**Kick-off: insect-scale flapping-wing microrobot**

Our university flight laboratory builds and repairs its own rigs. For its work on control and collisions it needs a tethered flapping-wing microrobot, about as light as a large insect. Students will fly it into walls daily, so damage to one wing or its drive must not scrap the whole robot.

**Flight**
- Lift a 0.5 g payload fixed at the centre of the robot.
- Weigh no more than 0.9 g without payload and tether.
- Climb, tilt fore and aft, and tilt sideways, all commanded through the electrical supply.
- Take off from a flat floor on its own feet.
- Fly for ten minutes at a time in hover.

**Size**
- Stay inside a 55 mm square in plan with the wings beating, tether excluded, so that it clears the frame of our launch pad.

**What it connects to**
- Four existing bench amplifier channels. Each gives a one-sided output of 0 to 2 kV and up to 5 mA peak. No power source or controller flies.
- An existing camera system that follows 1.7 mm reflective beads. At least four must sit on top, in a pattern that shows the heading.
- A closed indoor flight box. Its door switch cuts the high voltage, so nobody can touch a live robot.

**Quantity and cost**
- 20 robots a year, assembled by hand under a microscope.
- Materials and bought parts up to €150 a robot, including any tooling spread over the first year's build.

The choice of processes and suppliers is open. Please come back with a layout, the sums behind it, and a plain list of what is met, what is missed and what must be tested.

# The design

**What half a gram of payload asks**

At the limits the robot and its payload weigh 1.4 g, so the wings must lift 13.7 mN. Climb and two tilts are three separate commands, and there are four supply channels.

Two wings would have to lift 6.9 mN each. They would fit the 55 mm square, but two stroke amplitudes command only climb and one tilt. Four wings need 3.4 mN each, and four amplitudes command everything. I put four modules on the diagonals of a square, turned copies rather than mirror images, so one pressed wing serves all.

The wing is 12.5 mm long and sweeps 37° each way. At the end of the stroke its tip lies 24.4 mm out and 9.1 mm aside in the module's axes. That is (24.4 + 9.1)/√2 = 23.7 mm from the robot's centre line, or about 47 mm across. A 17 mm wing would leave the square.

**A soft motor for wall hits**

Four small brushed motors, at some 0.4 g each, exceed the mass limit alone. A piezoceramic bender is efficient but cracks on impact. I choose a soft roll: six silicone leaves wound together with nanotube ink mats between them. Voltage squeezes the leaves and the roll lengthens.

The leaves are 0.035 mm thick, so 2 kV gives 57 V/µm and a pressure of 0.081 MPa (permittivity 2.8). A 0.05 mm leaf would halve that. I count on half the pressure over 16.3 mm² of the leaves' 18.8 mm² section, which gives 0.66 N blocked. The capacitance is about 1.5 nF at rest and somewhat more when squeezed. At 330 Hz a channel therefore supplies under 3.5 mA.

The stroke needs 0.66 mm of travel. The roll gives about 1.45 N/mm and the flexures 1.2, so a steady push moves only 0.66/2.65 = 0.25 mm. The wing must therefore beat at resonance, with the roll as its spring. I estimate 125 mg mm² about the stroke axis. With 2 rad/mm of gearing that gives about 370 Hz, which the air's mass and the give of the parts lower towards 300. This is why the silicone is a soft 0.3 MPa grade and each capped roll must measure 1.3 to 1.6 N/mm.

**From 0.66 mm to 74 degrees without play**

A pin joint with 0.02 mm of play would lose 2.3° of stroke, and it would wear. I use a slider-crank whose joints are bare lines of polyimide film between stiff plates.

Two strands and a 0.145 mm spacer are glued into one flat stack. The crank is one strand's thickness plus the spacer, 0.355 + 0.145 = 0.5 mm, so sheet thicknesses set the gearing. On all but the coupler's plates the adhesive stops short of the edge, so the 0.075 mm film bends over 1.0 mm at the cage and 0.6 mm at the coupler, though only a hairline shows.

The roll can only lengthen under voltage, so the wing rests 12° to one side and the mean push centres the stroke. The far right and far left wings rest at 3° and 22°, with the same film blanks bent to suit. At the same mean push their strokes sit about 10° off centre, which costs them part of the full stroke.

**Keeping the roll's end straight**

The coupler pushes 0.3 mm off the roll's axis and tilts up to 20°. A soft roll alone would swing aside, yaw and nod. Two guide linkages, 2 mm above and below the axis, stop the first two; the stroke linkage's upright hinges resist the nod. The guides' hinge lines lie across the push, so their 1.7 mm width takes the side load. Their film is only 0.025 mm thick. The rocker's V bends it 22° at rest, and at the worst module it reaches 54° over 0.55 mm, a strain of 2.1%.

**A wing that pitches itself**

A second drive for pitch would double the actuators. Instead, a strip of 0.021 mm polyimide along the leading edge lets the air tilt the blade. The strip is free over 0.42 mm and gives 0.064 N mm/rad. Spar, bar and ribs are G10. A 0.25 mm bracket runs on behind the spar as a tapering tail against bending and twist. The skin is 2 µm PET.

At full stroke the blade's 50 mm² gives about 1.9 mN times the mean lift coefficient. Coefficients of 1.6 to 2.1 give 3.0 to 4.0 mN. I aim for 4 mN at 2 kV, the top of that range.

**A cage narrower than its motor**

The roll is about 5 mm across, yet the side plates stand only 2.6 mm apart, because it bulges out through their windows. Enclosing it would more than double the deck width. The cage is 0.2 mm phenolic laminate. Carbon laminate is stiffer, but it costs more and would put a conductor round a 2 kV roll.

A 0.6 mm mount and the cap hold the live contact 0.8 mm off the rear wall. The moving end is the earthed return. The front cap starts 0.65 mm from the front posts and travels up to 0.49 mm, which leaves 0.16 mm.

The inner legs carry the robot and hold the hanging wings 1.7 mm off the floor. Shorter outer legs splay outwards.

**Twenty a year from flat sheet**

€150 with tooling included rules out moulds. Every structural piece is laser-cut from sheet, and slots 0.05 mm wider than the material locate those of the cage. The roll's leaves are also cut flat, then wound. Linkage and wing layers are too small to place singly. They stay in their sheets, are pressed on pins, and are cut free as a stack. Inks, conductive adhesives, epoxy and beads are bought.

**Wires, assembly and repair**

Two enamelled 0.06 mm wires serve each roll. They end in silver-epoxy beads on the caps' tabs, and the front ones hang in slack loops because that end moves. Epoxy drops on the two centre frames take the tether's pull.

The roll is bonded between its caps in a length gauge and measured. It goes into the open cage with its rear wall, and the second side plate closes over it. The stroke linkage is glued with its rocker held past the wing's rest, at 20° for a rest of 12°, and springs back. The guides are glued where they lie unstrained, then the wing goes on. The finished modules push on to the centre frames' tabs, and leads and markers follow. A damaged module comes off by freeing its two glued tabs and cutting its leads.

**Verdicts**

- **Payload 0.5 g:** missed as drawn. Glued to the cross of the upper centre frame, it brings the weight to 0.75 + 0.04 + 0.5 = 1.29 g, or 12.7 mN. That needs about 3.2 mN a wing, near the bottom of my range of 3.0 to 4.0 mN, and a well-matched roll; the lowest figure would miss it. The two far wings have the least in hand: 10° off centre, they can swing only 27° each way within the 37° limit, and 4.0 × (27/37)² = 2.1 mN at best. Before release for building both must be redrawn to rest at 12° like the near wings, which also brings the far left crank flexure down to 2.1% in hover. How the linkages' couplers are then held sideways in every module has to be worked out with it, and the lift is then to be tested. The model below does not have this change yet: its far wings still rest at 3° and 22°.
- **Mass 0.9 g:** met, at 0.75 g plus an estimated 0.04 g of glue.
- **55 mm square:** met, about 47 mm with the wings beating.
- **Climb and two tilts:** provided by four separate amplitudes; authority to be tested. As drawn, the far wings lift only 1.6 to 2.1 mN, and hover without payload takes 1.9 mN a wing. The robot may therefore fail to take off, climb or hover until they are redrawn.
- **Flat-floor take-off:** the wings clear the floor by 1.7 mm; to be tested.
- **Ten-minute hover:** to be tested. I estimate 135 MPa at the wing's notches, against about 140 for a thousand-second flight. Fatigue adds up from flight to flight, so this doesn't cover repeated ones. Before release the wing's life over many flights must be worked out; carbon wings are the remedy if it falls short or these break. The roll's heating and the life of its insulation are to be measured in the same test.
- **Amplifiers:** met, 2 kV and under 3.5 mA of the 5 mA available.
- **Beads:** met, five of 1.7 mm unevenly on top, where four are asked, and one below.
- **Flight box:** required, since the contact beads are bare.
- **Repair:** one module can be replaced; to be tried.
- **Daily wall hits:** not shown. The impact loads on wing, linkage and cage have to be worked out, then tried on a spare module.
- **Quantity and cost:** not costed. Flat cutting, phenolic sheet and shared parts serve the aim, but materials, bought parts and tooling must be priced for 20 robots before release, and the hours under the microscope counted.

The weakest joint is the stroke linkage's crank flexure. At full stroke it bends 30° over 0.6 mm, a strain of 3.3%, and polyimide yields near 3%. In hover it is 2.1% where the stroke is centred, but about 3% at the far left wing, whose stroke sits 10° to one side; the hover test must watch that joint first. Full voltage is therefore for short bursts at most, and even one beat can stretch the film for good. No hard stop protects the joint, only the voltage limit. This stays open: the flexure needs a greater free length or a thinner film, and the beat's spring rate must then be worked out again. The G10 spar also twists, so at full stroke the blade may pitch further than is best for lift; that twist has to be calculated, and the spar or bracket stiffened if it is too great.

design.py (build123d, millimetres) builds the pieces and their assembly, and ends with product, the parts list, where each made piece names the folder of its shop programs. Part 1 of 2:

FILE: design.py
"""Four-wing flapping microrobot: four modules, each a phenolic laminate cage round a rolled elastomer actuator
a flexure linkage, two guide linkages and a wing on a long film hinge."""

import math
from dataclasses import dataclass, replace

from build123d import *


# A module's own frame: x outward from the robot's centre along the actuator, y across, z up from the actuator's axis.

# ---- Materials and sheet
CARBON = "phenolic laminate"
WING_CARBON = "G10 laminate"
GLASS = "phenolic laminate"
POLYIMIDE = "polyimide film"
POLYESTER = "PET"
ADHESIVE = "acrylic"  # sheet adhesive
ELASTOMER = "silicone"
ELASTOMER_GRADE = "addition-cure, 7 Shore A, 0.3 MPa"  # the roll is the beat's spring, and a harder grade won't fly
SHEET = 0.2
GLUE_PLAY = 0.05  # the kerf is set on a trial slot, and the cage is squared in a jig while the glue sets
SLOT = SHEET + GLUE_PLAY
TAB_LEAD = 0.06

# ---- Layout
AXIS_Z = 7.4
AZIMUTHS = (225, 315, 45, 135)  # near left, near right, far right, far left
LEAD_SIDES = (1, 1, 1, -1)  # the side to which each actuator's tabs point
WING_REST = 12  # from radial, with the voltage off; the drive's mean push centres the stroke on radial
# The linkage is glued with the wing at 20 degrees. Its films spring back to the rest and pre-stretch the roll, which is drawn at its free length
WING_POSES = (WING_REST, WING_REST, 3, 22)
STROKE_ANGLE = 37  # each way from radial, in resonance at 2000 V; about 26 hovers

# ---- Cage
CAGE_IN, CAGE_OUT = 5.1, 12.5
CAGE_GAP = 2.6
CAGE_WIDTH = CAGE_GAP + 2 * SHEET
CAGE_TOP = 3.9
DECK_Z = CAGE_TOP - SHEET / 2
ARCH_X, ARCH_FLAT, ARCH_RISE = 8.6, 2.5, 0.55
REAR_POST, FRONT_POST = SHEET, 0.8  # the rear wall backs the rear post
WINDOW_HEIGHT, WINDOW_CHAMFER = 6.5, 0.7
DECK_TAB, DECK_PITCH = 1.0, 2.1
RIB_NOTCH = 0.4
INNER_LEG, INNER_SPLAY = 0.45, 0.1
OUTER_LEG, OUTER_SPLAY, OUTER_DROP = 0.4, 0.9, 1.8
SHELF_Z, SHELF_DEPTH, SHELF_LIP, SHELF_TAB, TAB_PROUD = 1.8, 0.8, 0.2, 0.45, 0.2
SHELF_FRONT = CAGE_OUT + SHELF_LIP
SHELF_BACK = SHELF_FRONT - SHELF_DEPTH
SHELF_X = SHELF_BACK + SHELF_TAB / 2  # of its tabs
POST_X = (SHELF_BACK + SHELF_FRONT) / 2
POST_HEIGHT = 2 * SHELF_Z - SHEET
POST_TAB, WEB_TAB = 0.4, 1.0
WALL_HEIGHT = 2 * (CAGE_TOP - SHEET)
WALL_TAB = 0.3
WALL_TAB_Z = (WALL_HEIGHT - WALL_TAB) / 2
WALL_WINDOW, WALL_WINDOW_Z = (2.1, 0.7), 3.1  # above and below the roll

# ---- Centre frames
FRAME_Z = 2.45
FRAME_BAR, FRAME_SPOKE, FRAME_TAB = 0.7, 0.9, 1.4
FRAME_CORNER = 0.3
RING_RADIUS = (CAGE_IN + CAGE_GAP / 2) / math.sqrt(2) - FRAME_BAR / 2  # to the middle of a bar

# ---- Actuator: six silicone leaves wound up together, with a nanotube mat between each two
ROLL_LENGTH = 4.6
LEAVES, LEAF, LEAF_SIDES, ROLL_BORE = 6, 0.035, 55, 1.0  # a side is a sixth of a turn
ELECTRODE_T, END_COAT = 0.002, 0.025
ELECTRODE_MARGIN = 0.2  # between a mat and the other pole's coat; the leaves are wound wet with their silicone, which seals it for 4 kV
LEAF_PITCH = LEAF + ELECTRODE_T
ROLL_RATES = (1.3, 1.6)  # N/mm that a capped roll must measure; with the flexures' 1.2 N/mm the wing then resonates near 300 Hz
CONTACT_D, CONTACT_T = 5.2, 0.05  # the roll is capped to length in a gauge, and the wet adhesive takes up its scatter
FRONT_CAP_D, REAR_CAP_D = 5.6, 5.2
CAP_TAB_REACH, CAP_TAB_WIDTH, CAP_TAB_ANGLE = 3.4, 0.7, 15
# The mount holds the live cap off the cage, by a gap that stands 3 kV; the cage itself is tied to neither pole.
# The front cap is the return, at earth potential, and needs only running room.
MOUNT_D, MOUNT_T = 4.0, 0.6
PILOT_WIDTH, PILOT_DEPTH = 0.9, 0.2  # of the tongues that centre the roll by its bore
KEY_T, KEY_HEAD = 0.4, (0.3, 1.7)
YOKE_WIDTH, YOKE_HEIGHT, YOKE_CHAMFER = 2.2, 6.2, 0.2
CONNECTOR_WIDTH = 1.3
CONNECTOR_T, CONNECTOR_TAB = 0.2, 0.8
DRIVE_HEIGHT, DRIVE_NOSE = 1.4, 12.45  # of the pale connector that pushes the stroke linkage
DRIVE_T = 0.25
BEAD_D, BEAD_TIP_D, BEAD_DROP = 0.85, 0.4, 1.0
TERMINAL_T = SHEET + CONTACT_T
REAR_CAP_X = CAGE_IN + SHEET + MOUNT_T
ROLL_X = REAR_CAP_X + TERMINAL_T + END_COAT
ROLL_END = ROLL_X + ROLL_LENGTH
FRONT_CONTACT_X = ROLL_END + END_COAT
FRONT_CAP_X = FRONT_CONTACT_X + CONTACT_T
YOKE_X = FRONT_CAP_X + SHEET
CONNECTOR_X = YOKE_X + SHEET
TONGUE = CONNECTOR_X - ROLL_END + PILOT_DEPTH
DRIVE_REACH = DRIVE_NOSE - CONNECTOR_X
WINGBEAT_HZ = 330
DRIVE_VOLTS = 2000
FORCE_RATED, FORCE_BLOCKED = 0.53, 0.66  # newtons at 1800 V and at 2000 V; 57 V a micron squeezes the leaves with 0.081 MPa, and half of that acts on 16.3 mm2
WING_MOMENT = 0.44  # N mm, as the wing and the air that it carries turn back at full stroke
LINK_FORCE = 1.0  # newtons that a linkage has to bear; at full stroke it carries 0.6
WING_LIFT = 0.004  # newtons a wing at 2000 V, 2.1 times its share of the weight; 0.0019 hovers, at 1700 V, and 0.0032 lifts the payload too
PAYLOAD_GRAMS = 0.5

# ---- Linkages: two strands of film between plates, free at three flexures and joined at the rocker
LINK_WIDTH = 1.7
SHORT_PLATE, MIDDLE_PLATE = 0.3, 0.5  # of the guides
ROCKER_END = 1.2  # from the stroke axis
PIVOT_GAP, HAIRLINE = 0.3, 0.25  # between the stroke linkage's plates: at the cage, and at each end of the coupler
FOLD_RADIUS, FOLD_LAP = 0.04, 0.15


@dataclass(frozen=True)
class Linkage:
    """A slider-crank. Its frame: the origin on the rocker's fixed flexure, x outward, y toward the moving strand, z along the flexures."""

    film: float
    plate: float
    crank: float  # from film to film
    pivot: float  # the film's free length at the cage
    knee: float  # at the crank
    wrist: float  # at the connector
    anchored: tuple  # bonded lengths of the plates: the lap on the cage, and the rocker's on the anchor film's -y and +y face
    driven: tuple  # the lap on the connector, and the rocker's on the drive film
    adhesive: float = 0  # if it is a sheet of its own, set back from the plates' edges
    lips: tuple = (0, 0)  # how far the plates then reach out over the free anchor film and drive film; the coupler's have none
    stagger: float = 0  # how far the crank's flexure stands ahead of the fixed one
    lean: float = 0  # of each flank, if the rocker is a V
    pose: float = 0  # the rocker's angle as drawn

    @property
    def half_stack(self):
        return self.plate + self.adhesive + self.film / 2

    @property
    def coupler(self):
        return SHORT_PLATE + (self.knee + self.wrist) / 2

    def crank_pin(self, turn=0):
        return Vector(self.stagger, self.crank).rotate(Axis.Z, self.pose + turn)

    def tilt(self, turn=0):
        return math.degrees(math.asin((self.crank - self.crank_pin(turn).Y) / self.coupler))

    def wrist_pin(self, turn=0):
        return self.crank_pin(turn) - polar(self.coupler, -self.tilt(turn))

    def push(self, angle):
        """How far the actuator moves from the pose to set the rocker at this angle."""
        return self.wrist_pin(angle - self.pose).X - self.wrist_pin().X

    def turn(self, push):
        """How far the rocker turns from its pose when the actuator moves by push."""
        x = self.wrist_pin().X + push
        arm, reach = math.hypot(self.stagger, self.crank), math.hypot(x, self.crank)
        spread = math.acos((arm**2 + reach**2 - self.coupler**2) / (2 * arm * reach))
        return math.degrees(math.atan2(self.crank, x) - spread - math.atan2(self.crank, self.stagger)) - self.pose


def polar(length, angle):
    return Vector(length * math.cos(math.radians(angle)), length * math.sin(math.radians(angle)))


# The stroke linkage is a flat stack of 2000 rad/m whose films lie straight at mid-stroke. The stagger shares the bend between the coupler's two flexures.
# Only a hairline of each film shows. The adhesive is set back under the plates, so that the film bends over a greater length, between their lips.
# The films are springs of the beat beside the roll, and their thickness tunes it
PIVOT, KNEE, STAGGER = 1.0, 0.6, 0.35
ANCHOR_BOND, CRANK_BOND = ROCKER_END - PIVOT / 2, ROCKER_END - STAGGER - KNEE / 2
STROKE = Linkage(
    film=0.075, plate=0.09, adhesive=0.05, crank=0.5, pivot=PIVOT, knee=KNEE, wrist=KNEE, stagger=STAGGER, pose=WING_REST,
    anchored=(ANCHOR_BOND,) * 3, driven=(CRANK_BOND,) * 3, lips=((PIVOT - PIVOT_GAP) / 2, KNEE - HAIRLINE),
)
STROKES = [replace(STROKE, pose=pose) for pose in WING_POSES]
TRAVELS = [tuple(round(stroke.push(way * STROKE_ANGLE), 2) for way in (1, -1)) for stroke in STROKES]
GUIDE = Linkage(
    film=0.025, plate=0.1, crank=0.65, pivot=0.55, knee=0.55, wrist=0.3, lean=22,
    anchored=(MIDDLE_PLATE, MIDDLE_PLATE, SHORT_PLATE), driven=(MIDDLE_PLATE, SHORT_PLATE, MIDDLE_PLATE),
)
ANCHOR_PLATE, CRANK_PLATE = ANCHOR_BOND + STROKE.lips[0], CRANK_BOND + STROKE.lips[1]
SPACER_T = STROKE.crank - 2 * STROKE.half_stack
STROKE_X, STROKE_Y = 13.3, -(DRIVE_T / 2 + STROKE.half_stack + STROKE.crank)
POST_NOSE = STROKE_X - PIVOT / 2
POST_Y = STROKE_Y - STROKE.half_stack - SHEET / 2
WEB_X = POST_NOSE - ANCHOR_BOND - SHEET / 2
WEB_WIDTH = CAGE_GAP / 2 + POST_Y - SHEET / 2
GUIDE_X = CONNECTOR_X + MIDDLE_PLATE + GUIDE.wrist / 2 + GUIDE.coupler  # its moving strand butts on the yoke
GUIDE_Z = SHELF_Z + SHEET / 2 + GUIDE.half_stack
GUIDE_CONNECTOR_Z = GUIDE_Z + GUIDE.crank - GUIDE.half_stack - CONNECTOR_T / 2  # between the two strands

# ---- Wing: x along the hinge from the root, y up from the hinge line
HINGE_Z = -0.2
SPAN = 12.5
HINGE_GAP, BAR = 0.36, 0.15
BAR_EDGE = HINGE_GAP / 2 + BAR
PLY_T, ADHESIVE_T = 0.03, 0.025
FRAME_T = 0.09
HINGE_FILM = 0.021
SET_BACK = 0.03  # the adhesive stops just short of the gap, so that none squeezes into the hinge; the rest of each bar is bonded, and holds the hinge's moment
MEMBRANE_T = 0.002
HUMP_HEIGHT, HUMP_FLAT, HUMP_LENGTH, HUMP_HEEL = 0.95, 0.5, 1.7, 0.15
WING_ROOT = ROCKER_END + HUMP_HEEL  # the heel butts on the rocker's end
PAD_LENGTH = 0.8
BRACKET_T, TAIL_END, TAIL_TIP = 0.25, 7.5, 0.1  # the bracket runs on behind the spar and carries its bending and twist
RIB_ANGLE, RIB_FILLET = 47, 0.08
RIB_TIP = 0.07  # the ribs taper about their 0.15, strong at the bar and light at the edge
RIBS = ((3.25, 6.7, 0.21), (8.85, 3.75, 0.13))  # where each leaves the bar, its length and its width there
ROOT_RIB_WIDTH, ROOT_RIB_KINK, ROOT_RIB_LENGTH, ROOT_FILLET = 0.24, 1.6, 4.6, 0.3
SPUR_WIDTH, SPUR_DROP = 0.25, 0.35
EDGE_BULGES = (0.35, 0.3, 0.15)  # of the trailing edge, from rib to rib
PITCH_RANGE = 62

# ---- Markers and leads
MARKER_D, MARKER_RISE = 1.7, 0.75
PAD_D, PAD_T = 1.0, 0.4
UPPER_MARKERS = ((11.8, -0.4), (12.0, 0.75), (12.0, 0.7), (12.15, 0.8))  # one on each module's deck
LOWER_MARKER, CENTRE_MARKER_X = (12.0, 0.7), 4.1
LEAD_D, LEAD_PITCH = 0.06, 0.09
DROP_D, DROP_WAY = 1.1, 0.1
FRONT_LOOP = ((10.4, 3.7, -1.2), (8.5, 3.8, -2.35), (6.3, 3.7, -2.6), (4.3, 3.1, -2.75), (2.4, 2.2, -2.85))
FRONT_SAG = ((10.6, 3.1, -2.8), (8.3, 2.0, -5.4), (5.1, 1.9, -5.8), (2.2, 1.9, -5.4), (1.0, 1.4, -4.5), (0.9, 1.0, -3.4))  # the near right module
FRONT_LEADS = (FRONT_LOOP, FRONT_SAG, FRONT_LOOP, FRONT_LOOP)
REAR_LOOP = ((5.6, 3.3, -1.1), (5.1, 3.3, -0.2), (4.6, 3.2, 2.2), (4.1, 2.9, 3.3), (2.0, 0.9, 2.85))  # the near modules
REAR_HOOK = ((5.5, 3.0, -1.0), (5.1, 2.6, -0.3), (4.95, 1.95, 1.6), (4.75, 1.95, 2.7), (2.6, 1.6, 2.85))  # the far modules
REAR_LEADS = (REAR_LOOP, REAR_LOOP, REAR_HOOK, REAR_HOOK)
# The tether crosses a bar of each centre frame and leaves between the right-hand modules: x, y and z from the robot's centre.
FRAME_FACE = FRAME_Z + SHEET / 2
OVER_BAR = ((2.3, FRAME_FACE + 0.2), *((x, FRAME_FACE + DROP_WAY / 2) for x in (3.5, 4.85, 5.5)))
LOWER_TETHER = (*((x, 0, -z) for x, z in OVER_BAR), (7, 0, -3.0), (10, 0, -3.8), (13.3, 0, -4.4), (16.2, 0, -5.7), (19, 0, -7.1), (23, 0, -7.25))
UPPER_TETHER = (*((x, 0, z) for x, z in OVER_BAR), (6.6, 0, 1.3), (8.2, 0, -2.6), (11, 0, -3.6), (14.4, 0, -3.8), (18.3, 0, -5.5), (21, 0.4, -7.1), (23, 0.4, -7.25))
LANES = (-0.5, -1.5, 1.5, 0.5)  # each module's place across the tether


def sheet(outline, thickness):
    """A flat piece: its outline on z = 0, its thickness upward."""
    with BuildPart() as piece:
        extrude(outline, amount=thickness, dir=(0, 0, 1))
    return piece.part


def polygon(*corners):
    """A face through the corners, in whichever sense they run."""
    points = [tuple(Vector(c))[:2] for c in corners]
    area = sum(a[0] * b[1] - b[0] * a[1] for a, b in zip(points, points[1:] + points[:1]))
    return Face(Wire.make_polygon(points if area > 0 else points[::-1]))


def tabs(width, length):
    """A centred rectangle whose ends are tabs, with a lead-in on each corner."""
    with BuildSketch() as outline:
        Rectangle(width, length)
        chamfer(outline.vertices(), TAB_LEAD)
    return outline.sketch


def ribbon(course, thickness, start=(0, 0)):
    """The edge view of a bent strip. Its course, on the middle line from start along +x: (length, degrees turned) a stretch."""
    point, heading, sides = Vector(start), 0, ([], [])
    for length, turn in course:
        for side, off in zip(sides, (thickness / 2, -thickness / 2)):
            if turn:
                radius = length / math.radians(turn)
                centre = point + polar(radius, heading + 90)
                side.append(Edge.make_three_point_arc(*(centre + polar(radius - off, heading - 90 + turn * k / 2) for k in range(3))))
            else:
                first = point + polar(off, heading + 90)
                side.append(Edge.make_line(first, first + polar(length, heading)))
        point = (sides[0][-1] @ 1 + sides[1][-1] @ 1) / 2
        heading += turn
    ends = [Edge.make_line(sides[0][k] @ at, sides[1][k] @ at) for k, at in ((0, 0), (-1, 1))]
    return Face(Wire([*sides[0], *sides[1], *ends]))


# ======================================================================== Cage

def make_side_plate():
    """Arched beams, posts and two legs; x as in the module, y up."""
    arch = [(CAGE_IN, CAGE_TOP), (ARCH_X - ARCH_FLAT / 2, CAGE_TOP + ARCH_RISE), (ARCH_X + ARCH_FLAT / 2, CAGE_TOP + ARCH_RISE), (CAGE_OUT, CAGE_TOP)]
    legs = ((CAGE_IN, INNER_LEG, -INNER_SPLAY, -AXIS_Z), (CAGE_OUT - OUTER_LEG, OUTER_LEG, OUTER_SPLAY, -CAGE_TOP - OUTER_DROP))
    with BuildSketch() as window:
        with Locations((CAGE_IN + REAR_POST, 0)):
            Rectangle(CAGE_OUT - FRONT_POST - CAGE_IN - REAR_POST, WINDOW_HEIGHT, align=(Align.MIN, Align.CENTER))
        chamfer(window.vertices().group_by(Axis.X)[0], WINDOW_CHAMFER)
    with BuildPart() as plate:
        with BuildSketch():
            add(polygon(*arch, *((x, -y) for x, y in reversed(arch))))
            for x, width, splay, foot in legs:
                add(polygon((x, -CAGE_TOP), (x + splay, foot), (x + splay + width, foot), (x + width, -CAGE_TOP)))
            add(window.sketch, mode=Mode.SUBTRACT)
            with Locations((ARCH_X, 0)):
                with GridLocations(DECK_PITCH, 2 * DECK_Z, 3, 2):
                    Rectangle(DECK_TAB + GLUE_PLAY, SLOT, mode=Mode.SUBTRACT)
                with GridLocations(DECK_PITCH, 2 * (CAGE_TOP + ARCH_RISE), 2, 2):
                    Rectangle(SLOT, 2 * RIB_NOTCH, mode=Mode.SUBTRACT)
            with Locations((SHELF_X, SHELF_Z), (SHELF_X, -SHELF_Z)):
                Rectangle(SHELF_TAB + GLUE_PLAY, SLOT, mode=Mode.SUBTRACT)
            with Locations((CAGE_IN, WALL_TAB_Z), (CAGE_IN, -WALL_TAB_Z)):
                Rectangle(2 * SHEET, WALL_TAB + GLUE_PLAY, mode=Mode.SUBTRACT)
        extrude(amount=SHEET)
    return plate.part


def make_deck():
    """The web of the upper or lower I-beam; x as in the module."""
    with BuildPart() as deck:
        with BuildSketch():
            with Locations((CAGE_IN, 0)):
                Rectangle(CAGE_OUT - CAGE_IN, CAGE_GAP, align=(Align.MIN, Align.CENTER))
            with Locations((ARCH_X, 0)):
                with GridLocations(DECK_PITCH, 0, 3, 1):
                    add(tabs(DECK_TAB, CAGE_WIDTH))
        extrude(amount=SHEET)
    return deck.part


def make_cross_rib():
    """Stands on a deck and ties the two arches together."""
    with BuildPart() as rib:
        with BuildSketch():
            Rectangle(CAGE_GAP, ARCH_RISE, align=(Align.CENTER, Align.MIN))
            with Locations((0, ARCH_RISE)):
                Rectangle(CAGE_WIDTH, RIB_NOTCH, align=(Align.CENTER, Align.MAX))
        extrude(amount=SHEET)
    return rib.part


def make_shelf():
    """Spans the front posts; it carries a guide linkage and one end of the linkage post. x as in the module."""
    with BuildPart() as shelf:
        with BuildSketch():
            with Locations((SHELF_X, 0)):
                add(tabs(SHELF_TAB, CAGE_WIDTH + 2 * TAB_PROUD))
            with Locations((POST_X, 0)):
                Rectangle(SHELF_DEPTH, CAGE_GAP)
            with Locations((POST_X, POST_Y)):
                Rectangle(POST_TAB + GLUE_PLAY, SLOT, mode=Mode.SUBTRACT)
        extrude(amount=SHEET)
    return shelf.part


def make_linkage_post():
    """Stands between the shelves; the stroke linkage is anchored on its nose. x as in the module."""
    with BuildPart() as post:
        with BuildSketch():
            with Locations((POST_X, 0)):
                Rectangle(SHELF_DEPTH, POST_HEIGHT)
                add(tabs(POST_TAB, POST_HEIGHT + 2 * (SHEET + TAB_PROUD)))
                Rectangle(POST_NOSE - POST_X, LINK_WIDTH, align=(Align.MIN, Align.CENTER))
            with Locations((WEB_X, 0)):
                Rectangle(SHEET, WEB_TAB + GLUE_PLAY, mode=Mode.SUBTRACT)
        extrude(amount=SHEET)
    return post.part


def make_post_web():
    """Makes an I-beam of the linkage post and the side plate beside it. Its tab stands out of the post as the anchored strand's stop."""
    reach = SHEET + 2 * STROKE.half_stack
    with BuildPart() as web:
        with BuildSketch():
            Rectangle(WEB_WIDTH, POST_HEIGHT, align=(Align.MAX, Align.CENTER))
            with Locations(((reach - WEB_WIDTH) / 2, 0)):
                add(tabs(reach + WEB_WIDTH, WEB_TAB))
        extrude(amount=SHEET)
    return web.part


def key_slot():
    with BuildSketch() as slot:
        Rectangle(KEY_T + GLUE_PLAY, PILOT_WIDTH + GLUE_PLAY)
    return slot.sketch


def make_rear_wall():
    """Takes the actuator's thrust and the tabs of the centre frames. It insulates, as the key passes through it."""
    with BuildPart() as wall:
        with BuildSketch():
            Rectangle(CAGE_GAP, WALL_HEIGHT)
            with GridLocations(0, 2 * WALL_TAB_Z, 1, 2):
                add(tabs(CAGE_WIDTH, WALL_TAB))
            with GridLocations(0, 2 * FRAME_Z, 1, 2):
                Rectangle(FRAME_TAB + GLUE_PLAY, SLOT, mode=Mode.SUBTRACT)
            with GridLocations(0, 2 * WALL_WINDOW_Z, 1, 2):
                Rectangle(*WALL_WINDOW, mode=Mode.SUBTRACT)
            add(key_slot(), mode=Mode.SUBTRACT)
        extrude(amount=SHEET)
    return wall.part


def make_centre_frame():
    """An eight-sided ring with a cross; a tab at the end of each spoke."""
    half, inner = CAGE_GAP / 2, CAGE_IN + CAGE_GAP / 2 - FRAME_BAR * math.sqrt(2)
    edge = FRAME_SPOKE / 2
    with BuildSketch() as window:
        add(polygon((edge, edge), (inner - edge, edge), (edge, inner - edge)))
        fillet(window.vertices(), FRAME_CORNER)
    with BuildPart() as frame:
        with BuildSketch():
            add(polygon(*(polar(CAGE_IN, a) + polar(side * half, a + 90) for a in range(0, 360, 90) for side in (-1, 1))))
            with PolarLocations(CAGE_IN, 4):
                add(tabs(2 * SHEET, FRAME_TAB))
            with PolarLocations(0, 4):
                add(window.sketch, mode=Mode.SUBTRACT)
        extrude(amount=SHEET)
    return frame.part


def make_tether_drop():
    """Strain relief: epoxy round a bar of a centre frame and the four leads that cross its face, z = 0, along x."""
    with BuildPart() as drop:
        Sphere(DROP_D / 2)
        Box(FRAME_BAR, DROP_D, SHEET, align=(Align.CENTER, Align.CENTER, Align.MAX), mode=Mode.SUBTRACT)
        Box(DROP_D, len(LANES) * LEAD_PITCH, DROP_WAY, align=(Align.CENTER, Align.CENTER, Align.MIN), mode=Mode.SUBTRACT)
    return drop.part


def make_marker_pad():
    with BuildPart() as pad:
        with BuildSketch():
            Circle(PAD_D / 2)
        extrude(amount=PAD_T)
    return pad.part


def make_marker():
    """A reflective bead with a flat to glue on."""
    with BuildPart() as marker:
        with Locations((0, 0, MARKER_RISE)):
            Sphere(MARKER_D / 2)
        split(bisect_by=Plane.XY)
    return marker.part


# ======================================================================== Actuator

LEAF_RADIUS = (ROLL_BORE + LEAF) / 2


def spiral(radius, sides):
    """A course round the roll's axis and its start: a short flat and a bend to each side, one pitch wider than the last.
    Turned by one side, it lies a pitch inside itself, so that all leaves are alike."""
    turn = 360 / LEAVES
    course = [stretch for k in range(sides) for stretch in ((LEAF_PITCH, 0), (math.radians(turn) * (radius + k * LEAF_PITCH), turn))]
    first_centre = -polar(LEAF_PITCH, 2 * turn) - polar(LEAF_PITCH, 2 * turn + 90)
    return [*course, (LEAF_PITCH, 0)], first_centre - Vector(LEAF_PITCH, radius)


LEAF_COURSE, LEAF_START = spiral(LEAF_RADIUS, LEAF_SIDES)
MAT_COURSE, MAT_START = spiral(LEAF_RADIUS + 1.5 * LEAF_PITCH, LEAF_SIDES - 3)


def make_roll():
    """One of the roll's six leaves: the dielectric between a live and a return mat."""
    with BuildPart() as leaf:
        extrude(ribbon(LEAF_COURSE, LEAF, LEAF_START), amount=ROLL_LENGTH, dir=(0, 0, 1))
    return leaf.part


def electrode(first_leaf, mat_z, coat_z):
    """One pole: a nanotube mat on every other leaf, stamped through a mask before winding, and a coat of the same ink that joins them over the roll's end.
    The mats stop short of the other end of the roll, and a side short of the leaves' ends."""
    mat = Rot(0, 0, first_leaf * 360 / LEAVES) * ribbon(MAT_COURSE, ELECTRODE_T, MAT_START)
    with BuildPart() as pole:
        with BuildSketch(Plane.XY.offset(coat_z)):
            Circle(CONTACT_D / 2)
            Circle(ROLL_BORE / 2, mode=Mode.SUBTRACT)
        extrude(amount=END_COAT)
        with BuildSketch(Plane.XY.offset(mat_z)):
            with PolarLocations(0, LEAVES // 2):
                add(mat)
        extrude(amount=ROLL_LENGTH - ELECTRODE_MARGIN, dir=(0, 0, 1))
    return pole.part


def make_live_electrode():
    return electrode(0, 0, -END_COAT)


def make_return_electrode():
    return electrode(1, ELECTRODE_MARGIN, ROLL_LENGTH)


def tabbed_disc(diameter):
    with BuildSketch() as disc:
        Circle(diameter / 2)
        Rectangle(CAP_TAB_REACH, CAP_TAB_WIDTH, rotation=CAP_TAB_ANGLE, align=(Align.MIN, Align.CENTER))
    return disc.sketch


def make_edge_contact():
    """Conductive adhesive between an electrode's coat and its cap; it runs out along the cap's tab to the bead."""
    with BuildPart() as contact:
        with BuildSketch():
            add(tabbed_disc(CONTACT_D))
            Circle(ROLL_BORE / 2, mode=Mode.SUBTRACT)
        extrude(amount=CONTACT_T)
    return contact.part


def tongue_slot():
    with BuildSketch() as slot:
        Rectangle(DRIVE_T + GLUE_PLAY, PILOT_WIDTH + GLUE_PLAY)
    return slot.sketch


def cap(diameter, slot):
    with BuildPart() as disc:
        with BuildSketch():
            add(tabbed_disc(diameter))
            add(slot, mode=Mode.SUBTRACT)
        extrude(amount=SHEET)
    return disc.part


def make_front_cap():
    """Takes the roll's push; its tab holds the return lead."""
    return cap(FRONT_CAP_D, tongue_slot())


def make_rear_cap():
    """Takes the roll's thrust to the mount; its tab holds the live lead."""
    return cap(REAR_CAP_D, key_slot())


BEAD_AT = polar(CAP_TAB_REACH - BEAD_D / 8, CAP_TAB_ANGLE) + Vector(0, 0, TERMINAL_T / 2)


def make_contact_bead():
    """A drop of silver epoxy round the tabs of cap and contact, drawn out along the lead; the roll's axis is z."""
    lean = math.degrees(math.asin((BEAD_D - BEAD_TIP_D) / 2 / BEAD_DROP))
    tip, terminal = Vector(0, -BEAD_DROP), sheet(tabbed_disc(FRONT_CAP_D), TERMINAL_T)
    with BuildPart() as bead:
        with BuildSketch(Plane.XY.shift_origin((BEAD_AT.X, BEAD_AT.Y, 0)).offset(BEAD_AT.Z)):
            with BuildLine():
                head = CenterArc((0, 0), BEAD_D / 2, -lean, 90 + lean)
                tail = CenterArc(tip, BEAD_TIP_D / 2, -90, 90 - lean)
                Line(head @ 0, tail @ 1)
                Line(head @ 1, tail @ 0)
            make_face()
        revolve(axis=Axis(BEAD_AT, (0, 1, 0)))
        add(terminal, mode=Mode.SUBTRACT)
    return bead.part


def make_rear_mount():
    """A disc behind the rear cap, which insulates it from the cage and takes the thrust to wall and posts."""
    with BuildPart() as mount:
        with BuildSketch():
            Circle(MOUNT_D / 2)
            add(key_slot(), mode=Mode.SUBTRACT)
        extrude(amount=MOUNT_T)
    return mount.part


def make_rear_key():
    """Centres and clocks mount and rear cap on the wall, and ends in the roll's bore; its head bears at x = 0."""
    reach = ROLL_X + PILOT_DEPTH - CAGE_IN
    with BuildPart() as key:
        with BuildSketch():
            Rectangle(*KEY_HEAD, align=(Align.MAX, Align.CENTER))
            with Locations(((reach - KEY_HEAD[0]) / 2, 0)):
                add(tabs(reach + KEY_HEAD[0], PILOT_WIDTH))
        extrude(amount=KEY_T)
    return key.part


def make_yoke():
    """Spreads the front cap's push to the three connectors, and insulates them."""
    with BuildPart() as yoke:
        with BuildSketch() as outline:
            Rectangle(YOKE_WIDTH, YOKE_HEIGHT)
            chamfer(outline.vertices(), YOKE_CHAMFER)
            add(tongue_slot(), mode=Mode.SUBTRACT)
            with GridLocations(0, 2 * GUIDE_CONNECTOR_Z, 1, 2):
                Rectangle(CONNECTOR_TAB + GLUE_PLAY, CONNECTOR_T + GLUE_PLAY, mode=Mode.SUBTRACT)
        extrude(amount=SHEET)
    return yoke.part


def make_drive_connector():
    """Pushes the stroke linkage. Its tongue runs from the shoulder at x = 0 back through yoke and front cap into the roll's bore."""
    with BuildSketch() as tongue:
        Rectangle(TONGUE, PILOT_WIDTH, align=(Align.MAX, Align.CENTER))
        chamfer(tongue.vertices().group_by(Axis.X)[0], TAB_LEAD)
    with BuildPart() as connector:
        with BuildSketch():
            Rectangle(DRIVE_REACH, DRIVE_HEIGHT, align=(Align.MIN, Align.CENTER))
            add(tongue.sketch)
        extrude(amount=DRIVE_T)
    return connector.part


def make_guide_connector():
    """Its tab sits in the yoke, up to the shoulder at x = 0."""
    with BuildPart() as connector:
        with BuildSketch():
            Rectangle(MIDDLE_PLATE, CONNECTOR_WIDTH, align=(Align.MIN, Align.CENTER))
            add(tabs(2 * (SHEET - GLUE_PLAY), CONNECTOR_TAB))
        extrude(amount=CONNECTOR_T)
    return connector.part


# ======================================================================== Linkages
# Each strand is pressed flat from its sheets on pins, and cut free last. No flexure is creased.

def lead_in(length, angle):
    """How far before its axis a flexure that is bent by angle begins to curve."""
    return length * math.tan(math.radians(angle) / 2) / math.radians(angle) if angle else length / 2


def flank(linkage):
    """The length of a side of a V, from its flexure to the fold."""
    apex = polar(1, 2 * linkage.lean)
    return (polar(linkage.crank, linkage.lean).X - linkage.film - FOLD_RADIUS * (1 + apex.X)) / apex.Y


def anchor_course(linkage):
    """From the cage through the rocker's flexure; in a V, on round the fold to the lap that is glued inside the drive film."""
    bend, fold = linkage.pose + linkage.lean, 180 - 2 * linkage.lean
    course = [(linkage.anchored[0], 0), (linkage.pivot, bend)]
    if not linkage.lean:
        return [*course, (linkage.anchored[1], 0)]
    return [*course, (flank(linkage) - lead_in(linkage.pivot, bend), 0), (FOLD_RADIUS * math.radians(fold), fold), (FOLD_LAP, 0)]


def drive_course(linkage):
    """From the connector through the coupler's two flexures to the rocker."""
    lap, wrist = linkage.driven[0], round(-linkage.tilt(), 3)
    knee = linkage.pose - linkage.lean - wrist
    end = flank(linkage) - lead_in(linkage.knee, knee) if linkage.lean else linkage.driven[1]
    first = [(lap, 0), (linkage.wrist, wrist), (SHORT_PLATE, 0)] if wrist else [(lap + linkage.wrist + SHORT_PLATE, 0)]
    return [*first, (linkage.knee, knee), (end, 0)]


def film(linkage, course):
    """A strand's film, from its glued end on the origin."""
    with BuildPart() as strip:
        extrude(ribbon(course(linkage), linkage.film), amount=LINK_WIDTH / 2, dir=(0, 0, 1), both=True)
    return strip.part


def make_guide_anchor_film():
    return film(GUIDE, anchor_course)


def make_guide_drive_film():
    return film(GUIDE, drive_course)


def make_anchor_film():
    return film(STROKE, anchor_course)


def make_drive_film():
    return film(STROKE, drive_course)



def make_far_right_anchor_film():
    return film(STROKES[2], anchor_course)


def make_far_right_drive_film():
    return film(STROKES[2], drive_course)


def make_far_left_anchor_film():
    return film(STROKES[3], anchor_course)


def make_far_left_drive_film():
    return film(STROKES[3], drive_course)


def rung(length, thickness):
    """A plate or its adhesive: it lies across a strand, from its edge at a flexure, x = 0."""
    with BuildPart() as plate:
        with BuildSketch():
            Rectangle(length, LINK_WIDTH, align=(Align.MIN, Align.CENTER))
        extrude(amount=thickness)
    return plate.part


def make_short_plate():
    return rung(SHORT_PLATE, GUIDE.plate)


def make_middle_plate():
    return rung(MIDDLE_PLATE, GUIDE.plate)


def make_anchor_plate():
    return rung(ANCHOR_PLATE, STROKE.plate)


def make_anchor_adhesive():
    return rung(ANCHOR_BOND, STROKE.adhesive)


def make_crank_plate():
    return rung(CRANK_PLATE, STROKE.plate)


def make_crank_adhesive():
    return rung(CRANK_BOND, STROKE.adhesive)


def make_coupler_plate():
    return rung(SHORT_PLATE, STROKE.plate)


def make_coupler_adhesive():
    return rung(SHORT_PLATE, STROKE.adhesive)


def make_crank_spacer():
    """Joins the stroke linkage's two strands; its thickness sets the crank."""
    return rung(CRANK_PLATE, SPACER_T)


# ======================================================================== Wing

KINK = Vector(ROOT_RIB_WIDTH / 2, -ROOT_RIB_KINK)
MITRE = Vector(1, math.tan(math.radians(90 - RIB_ANGLE) / 2)) * ROOT_RIB_WIDTH / 2
RIB_STARTS = [KINK, *(Vector(rib[0], -BAR_EDGE) for rib in RIBS)]
RIB_ENDS = [start + polar(length, -RIB_ANGLE) for start, length in zip(RIB_STARTS, (ROOT_RIB_LENGTH, *(rib[1] for rib in RIBS)))]
RIB_TIPS = [[end + polar(side * RIB_TIP / 2, 90 - RIB_ANGLE) for side in (-1, 1)] for end in RIB_ENDS]
SPUR_TIP = Vector(SPAN, -BAR_EDGE - SPUR_DROP)
PAD_BACK, PAD_TOP, PAD_FOOT = -HUMP_HEEL - PAD_LENGTH, LINK_WIDTH / 2 - HINGE_Z, -LINK_WIDTH / 2 - HINGE_Z


def spar_outline():
    under = HINGE_GAP / 2
    with BuildSketch() as spar:
        add(polygon((-HUMP_HEEL, under), (SPAN, under), (SPAN, BAR_EDGE), (HUMP_LENGTH, BAR_EDGE), (HUMP_FLAT, HUMP_HEIGHT), (HUMP_HEEL, HUMP_HEIGHT), (-HUMP_HEEL, HUMP_HEIGHT - 2 * HUMP_HEEL)))
    return spar.sketch


def bar_outline():
    with BuildSketch() as bar:
        with Locations((0, -BAR_EDGE)):
            Rectangle(SPAN, BAR, align=Align.MIN)
    return bar.sketch


def set_back(outline):
    """The adhesive under spar or bar."""
    with BuildSketch() as adhesive:
        add(outline)
        Rectangle(SPAN, HINGE_GAP + 2 * SET_BACK, align=(Align.MIN, Align.CENTER), mode=Mode.SUBTRACT)
    return adhesive.sketch


def frame_outline():
    """The lower bar with its kinked root rib, two straight ribs and the spur at the tip."""
    bar = bar_outline()
    with BuildSketch() as frame:
        add(bar)
        add(polygon((0, -BAR_EDGE), KINK - MITRE, *RIB_TIPS[0], KINK + MITRE, (ROOT_RIB_WIDTH, -BAR_EDGE)))
        fillet(frame.vertices().sort_by_distance((ROOT_RIB_WIDTH, -BAR_EDGE))[0], ROOT_FILLET)
        for start, tip, (_, _, width) in zip(RIB_STARTS[1:], RIB_TIPS[1:], RIBS):
            along = Vector(width / 2 / math.sin(math.radians(RIB_ANGLE)), 0)
            add(polygon(start - along, *tip, start + along))
        add(polygon((SPAN - SPUR_WIDTH, -BAR_EDGE), SPUR_TIP - Vector(SPUR_WIDTH / 3, 0), SPUR_TIP, (SPAN, -BAR_EDGE)))
        fillet([v for v in frame.vertices() if math.isclose(v.Y, -BAR_EDGE) and ROOT_RIB_WIDTH + 2 * ROOT_FILLET < v.X < SPAN - SPUR_WIDTH / 2], RIB_FILLET)
    return frame.sketch


def hinge_outline():
    spar = spar_outline()
    with BuildSketch() as hinge:
        add(spar)
        Rectangle(SPAN, 2 * BAR_EDGE, align=(Align.MIN, Align.CENTER))
    return hinge.sketch


def blade_outline():
    """From the hinge gap down the root rib, and round the trailing edge from rib to rib."""
    with BuildSketch() as blade:
        with BuildLine():
            Polyline(SPUR_TIP, (SPAN, -HINGE_GAP / 2), (0, -HINGE_GAP / 2), KINK - MITRE, RIB_TIPS[0][0])
            for tip, end, bulge in zip(RIB_TIPS, (RIB_TIPS[1][0], RIB_TIPS[2][0], SPUR_TIP), EDGE_BULGES):
                Line(*tip)
                SagittaArc(tip[1], end, -bulge)
        make_face()
    return blade.sketch


def bracket_outline():
    """A pad of the rocker's size, an arm over the spar's hump, and a tail that tapers along the spar's upper edge."""
    under = HINGE_GAP / 2
    with BuildSketch() as bracket:
        add(polygon(
            (PAD_BACK, PAD_TOP), (PAD_BACK, PAD_FOOT), (-HUMP_HEEL, PAD_FOOT), (-HUMP_HEEL, under), (HUMP_LENGTH, under),
            (TAIL_END, BAR_EDGE - TAIL_TIP), (TAIL_END, BAR_EDGE), (HUMP_LENGTH, BAR_EDGE), (HUMP_FLAT, HUMP_HEIGHT), (HUMP_HEEL, HUMP_HEIGHT), (-HUMP_HEEL, PAD_TOP),
        ))
    return bracket.sketch


def make_wing_bracket():
    """Carries the wing on the stroke rocker."""
    return sheet(bracket_outline(), BRACKET_T)


def make_wing_spar():
    return sheet(spar_outline(), PLY_T)


def make_spar_adhesive():
    return sheet(set_back(spar_outline()), ADHESIVE_T)


def make_hinge_bar():
    return sheet(bar_outline(), PLY_T)


def make_bar_adhesive():
    return sheet(set_back(bar_outline()), ADHESIVE_T)


def make_wing_frame():
    return sheet(frame_outline(), FRAME_T)


def make_frame_adhesive():
    return sheet(frame_outline(), ADHESIVE_T)


def make_hinge_film():
    """Lies under spar and bar; the bare strip between them is the pitch hinge."""
    return sheet(hinge_outline(), HINGE_FILM)


def make_membrane():
    return sheet(blade_outline(), MEMBRANE_T)


# ======================================================================== Where each copy lies, what holds it and how it goes in

X, Y, Z = Vector(1, 0, 0), Vector(0, 1, 0), Vector(0, 0, 1)
MODULES = [Pos(0, 0, AXIS_Z) * Rot(0, 0, azimuth) for azimuth in AZIMUTHS]
STROKE_FRAME = Pos(STROKE_X, STROKE_Y, 0)
WING_FRAMES = [STROKE_FRAME * Rot(0, 0, pose) * Pos(WING_ROOT, -STROKE.half_stack, HINGE_Z) * Rot(90, 0, 0) for pose in WING_POSES]  # z = 0 between bracket and spar
GUIDE_FRAMES = {"upper": Pos(GUIDE_X, 0, GUIDE_Z) * Rot(90, 0, 0), "lower": Pos(GUIDE_X, 0, -GUIDE_Z) * Rot(-90, 0, 0)}

GUIDE_PLATES = {SHORT_PLATE: "Short plate", MIDDLE_PLATE: "Middle plate"}
STROKE_RUNGS = {ANCHOR_BOND: "Anchor", CRANK_BOND: "Crank", SHORT_PLATE: "Coupler"}
FILMS = {
    GUIDE: ("Guide anchor film", "Guide drive film"),
    STROKE: ("Anchor film", "Drive film"),
    STROKES[2]: ("Far right anchor film", "Far right drive film"),
    STROKES[3]: ("Far left anchor film", "Far left drive film"),
}

PLACES, BODIES = {}, {"airframe": []}
JOINS, JOINTS, LOOPS, SPRINGS, DRIVES, ORDER = [], [], [], [], [], []


def point(frame, at=(0, 0, 0)):
    return list((frame * Pos(Vector(at))).position)


def way(frame, direction):
    return list(Vector(point(frame, direction)) - frame.position)


def lying(centre, x_dir, normal, thickness):
    """The place of a flat piece whose middle plane passes through centre."""
    return Plane(Vector(centre) - normal * thickness / 2, x_dir, normal).location


def copy(piece, place, *glued_to, body="airframe"):
    """Enters one more copy of a piece, and gives its name."""
    PLACES.setdefault(piece, []).append(place)
    name = f"{piece}-{len(PLACES[piece])}"
    BODIES.setdefault(body, []).append(name)
    JOINS.extend([name, other, "glue"] for other in glued_to)
    return name


def put(names, frame, direction, travel=4):
    return {"put": [names] if isinstance(names, str) else names, "from": way(frame, direction), "travel": travel}


def group(name, first, *steps):
    ORDER.append({"group": name, "steps": [{"put": [first]}, *steps]})
    return "@" + name


def across(m, x, thickness, side=1):
    """The place of a disc that lies across the actuator from x on, its own x toward side."""
    return m * lying((x + thickness / 2, 0, 0), Y * side, X * side, thickness)

def lay_actuator(n, m, side):
    """Gives the actuator on its rear wall as a group, and the copies that the rest of the module is glued to."""
    driver, travel = f"driver {n}", TRAVELS[n - 1]
    wall = copy("Rear wall", across(m, CAGE_IN, SHEET))
    mount = copy("Rear mount", across(m, CAGE_IN + SHEET, MOUNT_T), wall)
    key = copy("Rear key", m * lying((CAGE_IN, 0, 0), X, -Y, KEY_T), wall)
    rear_cap = copy("Rear cap", across(m, REAR_CAP_X, SHEET, side), mount)
    rear_contact = copy("Edge contact", across(m, REAR_CAP_X + SHEET, CONTACT_T, side), rear_cap)
    front_contact = copy("Edge contact", across(m, FRONT_CONTACT_X, CONTACT_T, side), body=driver)
    wound = across(m, ROLL_X, ROLL_LENGTH)
    leaves = [copy("Roll", wound * Rot(0, 0, k * 360 / LEAVES)) for k in range(LEAVES)]
    live = copy("Live electrode", wound, rear_contact, leaves[0])
    earthed = copy("Return electrode", wound, front_contact, body=driver)
    front_cap = copy("Front cap", across(m, FRONT_CAP_X, SHEET, side), front_contact, body=driver)
    yoke = copy("Yoke", across(m, YOKE_X, SHEET), front_cap, body=driver)
    connectors = [copy("Guide connector", m * lying((CONNECTOR_X, 0, s * GUIDE_CONNECTOR_Z), X, Z, CONNECTOR_T), yoke, body=driver) for s in (1, -1)]
    connectors.append(copy("Drive connector", m * lying((CONNECTOR_X, 0, 0), X, -Y, DRIVE_T), yoke, front_cap, body=driver))
    beads = [
        copy("Contact bead", across(m, REAR_CAP_X, TERMINAL_T, side), rear_cap, rear_contact),
        copy("Contact bead", across(m, FRONT_CONTACT_X, TERMINAL_T, side), front_cap, front_contact, body=driver),
    ]
    JOINTS.append({"name": f"actuator {n}", "type": "slide", "on": "airframe", "moves": driver, "at": point(m, (ROLL_X + ROLL_LENGTH / 2, 0, 0)), "axis": way(m, X), "range": list(travel)})
    SPRINGS.extend({"copy": leaf, "from": ["airframe", point(m, (ROLL_X, 0, 0))], "to": [driver, point(m, (ROLL_END, 0, 0))]} for leaf in leaves)
    DRIVES.append({"joint": f"actuator {n}", "by": [leaves[0], front_cap], "rated": FORCE_RATED, "peak": FORCE_BLOCKED, "speed": round(math.pi * (travel[1] - travel[0]) * WINGBEAT_HZ)})
    roll = group(f"roll {n}", leaves[0], *({"put": [layer], "in_place": "wound"} for layer in (*leaves[1:], live, earthed)))
    head = group(f"actuator head {n}", yoke, *(put(name, m, X) for name in connectors), put(front_cap, m, -X))
    steps = [put(key, m, -X), put(mount, m, X), put(rear_cap, m, X)]
    for contact, bonded in ((rear_contact, roll), (front_contact, head)):
        steps += [{"put": [contact], "in_place": "poured"}, put(bonded, m, X)]
    return group(f"actuator {n}", wall, *steps), wall, connectors, beads


def lay_cage(n, m, actuator, wall):
    """Gives the cage as a group. The actuator goes in until its wall meets the first side plate; the second closes over it."""
    post = copy("Linkage post", m * lying((0, POST_Y, 0), X, -Y, SHEET))
    web = copy("Post web", m * lying((WEB_X, POST_Y - SHEET / 2, 0), Y, X, SHEET), post)
    shelves = [copy("Shelf", m * lying((0, 0, s * SHELF_Z), X, Z, SHEET), post) for s in (1, -1)]
    decks = [copy("Deck", m * lying((0, 0, s * DECK_Z), X, Z, SHEET), wall) for s in (1, -1)]
    sides = [copy("Side plate", m * lying((0, s * (CAGE_GAP + SHEET) / 2, 0), X, -Y, SHEET), *shelves, *decks, wall) for s in (-1, 1)]
    JOINS.append([web, sides[0], "glue"])
    steps = [put(web, m, -Y), put(shelves[0], m, Z), put(shelves[1], m, -Z), put(sides[0], m, -Y), put(decks, m, Y), put(actuator, m, Y, 8), put(sides[1], m, Y)]
    for s, deck in zip((1, -1), decks):
        for x in (ARCH_X - DECK_PITCH / 2, ARCH_X + DECK_PITCH / 2):
            steps.append(put(copy("Cross rib", m * lying((x, 0, s * CAGE_TOP), Y * s, X, SHEET), deck), m, Z * s))
    return group(f"cage {n}", post, *steps), post, shelves, decks


def lay_linkage(name, linkage, frame, driver, travel, anchor, connector):
    """A slider-crank from its anchor on the cage to a connector. Gives it as a group, and the rocker's outer plate on the anchored side."""
    rocker, coupler = f"{name} rocker", f"{name} coupler"
    pivot, crank, wrist = Vector(), linkage.crank_pin(), linkage.wrist_pin()
    (anchor_lap, *anchored), (drive_lap, *driven), (anchor_lip, drive_lip) = linkage.anchored, linkage.driven, linkage.lips
    anchor_film = copy(FILMS[linkage][0], frame * Pos(-anchor_lap - linkage.pivot / 2, 0), body=rocker)
    drive_film = copy(FILMS[linkage][1], frame * Pos(wrist) * Pos(-drive_lap - linkage.wrist / 2, 0), body=driver)
    faces = {(strip, face): [] for strip in (anchor_film, drive_film) for face in (-1, 1)}

    def link(strip, axis, free, lip, heading, body, *bonds):
        """A plate on the film's -y face and one on its +y face, bonded from the end of the flexure about axis."""
        along, inner, plates = polar(1, heading), [], []
        for face, bond in zip((-1, 1), bonds):
            normal = polar(math.copysign(1, face * along.X), heading + 90)
            if linkage.adhesive:
                layers = [(f"{STROKE_RUNGS[bond]} adhesive", 0, linkage.adhesive), (f"{STROKE_RUNGS[bond]} plate", lip, linkage.plate)]
            else:
                layers = [(GUIDE_PLATES[bond], 0, linkage.plate)]
            stack, height = [], linkage.film / 2
            for piece, overhang, thickness in layers:
                centre = axis + along * (free / 2 - overhang) + normal * (height + thickness / 2)
                stack.append(copy(piece, frame * lying(centre, along, normal, thickness), *(stack or (strip, *inner)), body=body))
                height += thickness
            faces[strip, face] += stack
            inner.append(stack[0])
            plates.append(stack[-1])
        return plates

    foot, _ = link(anchor_film, pivot, linkage.pivot, anchor_lip, 180, "airframe", anchor_lap, anchor_lap)
    outer, brace = link(anchor_film, pivot, linkage.pivot, anchor_lip, linkage.pose + linkage.lean, rocker, *anchored)
    other_brace, _ = link(drive_film, crank, linkage.knee, drive_lip, linkage.pose - linkage.lean, rocker, *driven)
    link(drive_film, crank, linkage.knee, 0, 180 - linkage.tilt(), coupler, SHORT_PLATE, SHORT_PLATE)
    palm, back = link(drive_film, wrist, linkage.wrist, drive_lip, 180, driver, drive_lap, drive_lap)
    JOINS.extend([[foot, anchor, "glue"], [palm if linkage is GUIDE else back, connector, "glue"]])
    turns = [linkage.turn(push) for push in reversed(travel)]
    knees = [linkage.tilt() - linkage.tilt(turn) - turn for turn in reversed(turns)]
    hinge = {"type": "hinge", "axis": way(frame, Z)}
    JOINTS.append({"name": name, "on": "airframe", "moves": rocker, "at": point(frame), "range": [math.floor(turns[0]), math.ceil(turns[1])], "flexes": anchor_film, **hinge})
    JOINTS.append({"name": f"{name} crank", "on": rocker, "moves": coupler, "at": point(frame, crank), "range": [math.floor(knees[0]), math.ceil(knees[1])], "flexes": drive_film, **hinge})
    # This pivot has no pin: it is the drive film's other flexure
    LOOPS.append({"between": [coupler, driver], "at": point(frame, wrist), "axis": way(frame, Z)})
    strands = [
        group(f"{name} {which} strand", strip, *(put(plate, frame, direction) for face, direction in ((-1, -Y), (1, Z if linkage is GUIDE else Y)) for plate in faces[strip, face]))
        for which, strip in (("anchor", anchor_film), ("drive", drive_film))
    ]
    steps = [put(strands[1], frame, Y)]
    if linkage is GUIDE:
        JOINS.extend([[drive_film, anchor_film, "glue"], [brace, other_brace, "glue"]])  # a fillet of glue fills the V; it isn't drawn
    else:
        place = frame * Rot(0, 0, linkage.pose) * lying((ROCKER_END - CRANK_PLATE, linkage.crank / 2, 0), X, Y, SPACER_T)
        steps.insert(0, put(copy("Crank spacer", place, brace, other_brace, body=rocker), frame, Y))
    return group(name, strands[0], *steps), outer


def lay_wing(n, frame, plate):
    """Gives the laminate as a group; its bracket is glued to the rocker's plate."""
    rocker, blade = f"stroke {n} rocker", f"wing {n}"
    film_face = -(PLY_T + ADHESIVE_T)
    hinge = copy("Hinge film", frame * Pos(0, 0, film_face - HINGE_FILM), body=rocker)
    spar = (("Spar adhesive", ADHESIVE_T), ("Wing spar", PLY_T))
    stacks = (
        (rocker, 1, (*spar, ("Wing bracket", BRACKET_T))),
        (rocker, -1, spar),
        (blade, 1, (("Bar adhesive", ADHESIVE_T), ("Hinge bar", PLY_T))),
        (blade, -1, (("Bar adhesive", ADHESIVE_T), ("Wing frame", FRAME_T), ("Frame adhesive", ADHESIVE_T), ("Membrane", MEMBRANE_T))),
    )
    steps, laid = [], {}
    for body, side, layers in stacks:
        last, z = hinge, film_face if side > 0 else film_face - HINGE_FILM
        for piece, thickness in layers:
            last = laid[piece, side] = copy(piece, frame * Pos(0, 0, min(z, z + side * thickness)), last, body=body)
            z += side * thickness
            steps.append(put(last, frame, Z * side))
    JOINS.append([laid["Wing bracket", 1], plate, "glue"])
    JOINS.append([laid["Bar adhesive", 1], laid["Bar adhesive", -1], "glue"])  # the hinge film lies between them
    JOINTS.append({"name": f"pitch {n}", "type": "hinge", "on": rocker, "moves": blade, "at": point(frame, (SPAN / 2, 0, film_face - HINGE_FILM / 2)), "axis": way(frame, X), "range": [-PITCH_RANGE, PITCH_RANGE], "flexes": hinge})
    return group(f"wing {n}", hinge, *steps)


def lay_module(n, m, side):
    """Gives the module as a group, its decks, its rear wall and its contact beads.
    The stroke linkage goes in to the web's tab, and is glued to its connector with the wing's rest set on a gauge.
    Each guide goes in to the yoke, and is glued to its shelf where it lies unstrained."""
    driver, travel, wing_frame = f"driver {n}", TRAVELS[n - 1], m * WING_FRAMES[n - 1]
    actuator, wall, connectors, beads = lay_actuator(n, m, side)
    cage, post, shelves, decks = lay_cage(n, m, actuator, wall)
    guides = [lay_linkage(f"{level} guide {n}", GUIDE, m * frame, driver, travel, shelf, connector)[0] for (level, frame), shelf, connector in zip(GUIDE_FRAMES.items(), shelves, connectors)]
    stroke, plate = lay_linkage(f"stroke {n}", STROKES[n - 1], m * STROKE_FRAME, driver, travel, post, connectors[-1])
    wing = lay_wing(n, wing_frame, plate)
    return group(f"module {n}", cage, *(put(linkage, m, X) for linkage in (stroke, *guides)), put(wing, wing_frame, Z)), decks, wall, beads


def lay_robot():
    modules, decks, walls, beads = zip(*(lay_module(k + 1, m, side) for k, (m, side) in enumerate(zip(MODULES, LEAD_SIDES))))
    first = MODULES[0]
    frames = [copy("Centre frame", first * lying((0, 0, s * FRAME_Z), X, Z, SHEET), *walls) for s in (1, -1)]
    ORDER.extend([{"put": [modules[0]]}, *(put(frame, first, -X) for frame in frames)])
    ORDER.extend(put(module, m, X, 8) for module, m in zip(modules[1:], MODULES[1:]))
    drops = [copy("Tether drop", Pos(RING_RADIUS, 0, AXIS_Z) * Rot(turn, 0, 0) * Pos(0, 0, FRAME_FACE), frame) for turn, frame in zip((0, 180), frames)]
    ORDER.extend({"put": [drop], "in_place": "poured"} for pair in (*beads, drops) for drop in pair)
    # The markers lie unevenly, so that the cameras can tell the robot's heading.
    pad = copy("Marker pad", first * Pos(*UPPER_MARKERS[0], CAGE_TOP), decks[0][0])
    upper = [pad, copy("Marker", first * Pos(*UPPER_MARKERS[0], CAGE_TOP + PAD_T), pad)]
    upper += [copy("Marker", m * Pos(*at, CAGE_TOP), pair[0]) for m, at, pair in zip(MODULES[1:], UPPER_MARKERS[1:], decks[1:])]
    upper.append(copy("Marker", MODULES[3] * Pos(CENTRE_MARKER_X, 0, FRAME_FACE), frames[0]))
    lower = copy("Lower marker", MODULES[1] * Pos(*LOWER_MARKER, -CAGE_TOP) * Rot(180, 0, 0), decks[1][1])
    ORDER.extend([*(put(name, first, Z) for name in upper), put(lower, first, -Z, 1.5)])


lay_robot()


def lead(body, m, side, terminal_x, route, tether, lane):
    """A wire from its bead along a route in the module's frame, and on in its lane of the tether."""
    start = (terminal_x + BEAD_AT.Z, BEAD_AT.X, BEAD_AT.Y - BEAD_DROP)
    points = [Vector(point(m, (x, y * side, z))) for x, y, z in (start, *route)]
    points += [Vector(x, y + lane * LEAD_PITCH, AXIS_Z + z) for x, y, z in tether]
    ways = [(b - a).normalized() for a, b in zip([points[0], *points], [*points[1:], points[-1]])]
    return {"d": LEAD_D, "finish": "#e0483c plastic", "through": [[body if k == 0 else "airframe", list(p), list(w)] for k, (p, w) in enumerate(zip(points, ways))]}


def leads():
    """The front lead hangs in a loop to the lower centre frame; the rear lead climbs over the upper one."""
    for k, (m, side, front_route, rear_route, lane) in enumerate(zip(MODULES, LEAD_SIDES, FRONT_LEADS, REAR_LEADS, LANES)):
        yield lead(f"driver {k + 1}", m, side, FRONT_CONTACT_X, front_route, LOWER_TETHER, lane)
        yield lead("airframe", m, side, REAR_CAP_X, rear_route, UPPER_TETHER, lane)


def copies(piece, shape):
    return [place * shape for place in PLACES[piece]]


def made(folder, material, finish, **more):
    return {"folder": folder, "material": material, "finish": finish, **more}


def inertia_load(n, frame):
    """The force across a wing as it turns back; it acts at two thirds of the tip's radius."""
    radius = 2 / 3 * (WING_ROOT + SPAN)
    return {"on": f"Wing bracket-{n}", "newtons": round(WING_MOMENT / radius, 3), "way": way(frame, Z), "at": point(frame, (radius - WING_ROOT, BAR_EDGE, 0))}


def wingbeat(*efforts):
    steps = []
    for push, trail in ((0, 1), (1, 0), (0, -1), (-1, 0)):
        moves = {}
        for n, (effort, travel) in enumerate(zip(efforts, TRAVELS), 1):
            moves[f"actuator {n}"] = round(sum(travel) / 2 + push * effort * (travel[1] - travel[0]) / 2, 3)
            moves[f"pitch {n}"] = round(trail * PITCH_RANGE * effort)
        steps.append({"move": moves, "seconds": 0.3, "steady": True})
    return steps


BLACK, GLOSS, PALE, BROWN = "#1b1b1c plastic", "#2b2b2f plastic", "#b4b3a6 plastic", "#3d3028 plastic"
AMBER, DARK_AMBER = "#e2b714 plastic", "#b98a18 plastic"

if __name__ == "__main__":
    assembly = Compound(children=[
        *copies("Side plate", make_side_plate()),  # Side plate
        *copies("Deck", make_deck()),  # Deck
        *copies("Cross rib", make_cross_rib()),  # Cross rib
        *copies("Shelf", make_shelf()),  # Shelf
        *copies("Linkage post", make_linkage_post()),  # Linkage post
        *copies("Post web", make_post_web()),  # Post web
        *copies("Rear wall", make_rear_wall()),  # Rear wall
        *copies("Centre frame", make_centre_frame()),  # Centre frame
        *copies("Rear mount", make_rear_mount()),  # Rear mount
        *copies("Rear key", make_rear_key()),  # Rear key
        *copies("Rear cap", make_rear_cap()),  # Rear cap
        *copies("Front cap", make_front_cap()),  # Front cap
        *copies("Edge contact", make_edge_contact()),  # Edge contact
        *copies("Roll", make_roll()),  # Roll
        *copies("Live electrode", make_live_electrode()),  # Live electrode
        *copies("Return electrode", make_return_electrode()),  # Return electrode
        *copies("Contact bead", make_contact_bead()),  # Contact bead
        *copies("Yoke", make_yoke()),  # Yoke
        *copies("Drive connector", make_drive_connector()),  # Drive connector
        *copies("Guide connector", make_guide_connector()),  # Guide connector
        *copies("Guide anchor film", make_guide_anchor_film()),  # Guide anchor film
        *copies("Guide drive film", make_guide_drive_film()),  # Guide drive film
        *copies("Anchor film", make_anchor_film()),  # Anchor film
        *copies("Drive film", make_drive_film()),  # Drive film
        *copies("Far right anchor film", make_far_right_anchor_film()),  # Far right anchor film
        *copies("Far right drive film", make_far_right_drive_film()),  # Far right drive film
        *copies("Far left anchor film", make_far_left_anchor_film()),  # Far left anchor film
        *copies("Far left drive film", make_far_left_drive_film()),  # Far left drive film
        *copies("Short plate", make_short_plate()),  # Short plate
        *copies("Middle plate", make_middle_plate()),  # Middle plate
        *copies("Anchor plate", make_anchor_plate()),  # Anchor plate
        *copies("Anchor adhesive", make_anchor_adhesive()),  # Anchor adhesive
        *copies("Crank plate", make_crank_plate()),  # Crank plate
        *copies("Crank adhesive", make_crank_adhesive()),  # Crank adhesive
        *copies("Coupler plate", make_coupler_plate()),  # Coupler plate
        *copies("Coupler adhesive", make_coupler_adhesive()),  # Coupler adhesive
        *copies("Crank spacer", make_crank_spacer()),  # Crank spacer
        *copies("Wing bracket", make_wing_bracket()),  # Wing bracket
        *copies("Wing spar", make_wing_spar()),  # Wing spar
        *copies("Spar adhesive", make_spar_adhesive()),  # Spar adhesive
        *copies("Hinge film", make_hinge_film()),  # Hinge film
        *copies("Hinge bar", make_hinge_bar()),  # Hinge bar
        *copies("Bar adhesive", make_bar_adhesive()),  # Bar adhesive
        *copies("Wing frame", make_wing_frame()),  # Wing frame
        *copies("Frame adhesive", make_frame_adhesive()),  # Frame adhesive
        *copies("Membrane", make_membrane()),  # Membrane
        *copies("Tether drop", make_tether_drop()),  # Tether drop
        *copies("Marker pad", make_marker_pad()),  # Marker pad
        *copies("Marker", make_marker()),  # Marker
        *copies("Lower marker", make_marker()),  # Lower marker
    ])

    product = {
        "name": "Four-wing flapping microrobot",
        "yearly": 20,
        "pieces": {
            "Side plate": made("side_plate", CARBON, BLACK),
            "Deck": made("deck", CARBON, BLACK),
            "Cross rib": made("cross_rib", CARBON, BLACK),
            "Shelf": made("shelf", CARBON, BLACK),
            "Linkage post": made("linkage_post", CARBON, BLACK),
            "Post web": made("post_web", CARBON, BLACK),
            "Rear wall": made("rear_wall", GLASS, BLACK),
            "Centre frame": made("centre_frame", CARBON, BLACK),
            "Rear mount": made("rear_mount", GLASS, BLACK),
            "Rear key": made("rear_key", GLASS, BLACK),
            "Rear cap": made("rear_cap", CARBON, BLACK),
            "Front cap": made("front_cap", CARBON, BLACK),
            "Edge contact": {"bought": "conductive carbon-filled adhesive resin, one coat", "material": "resin", "finish": BLACK, "grams": 0.0012},
            "Roll": made("roll", ELASTOMER, GLOSS),
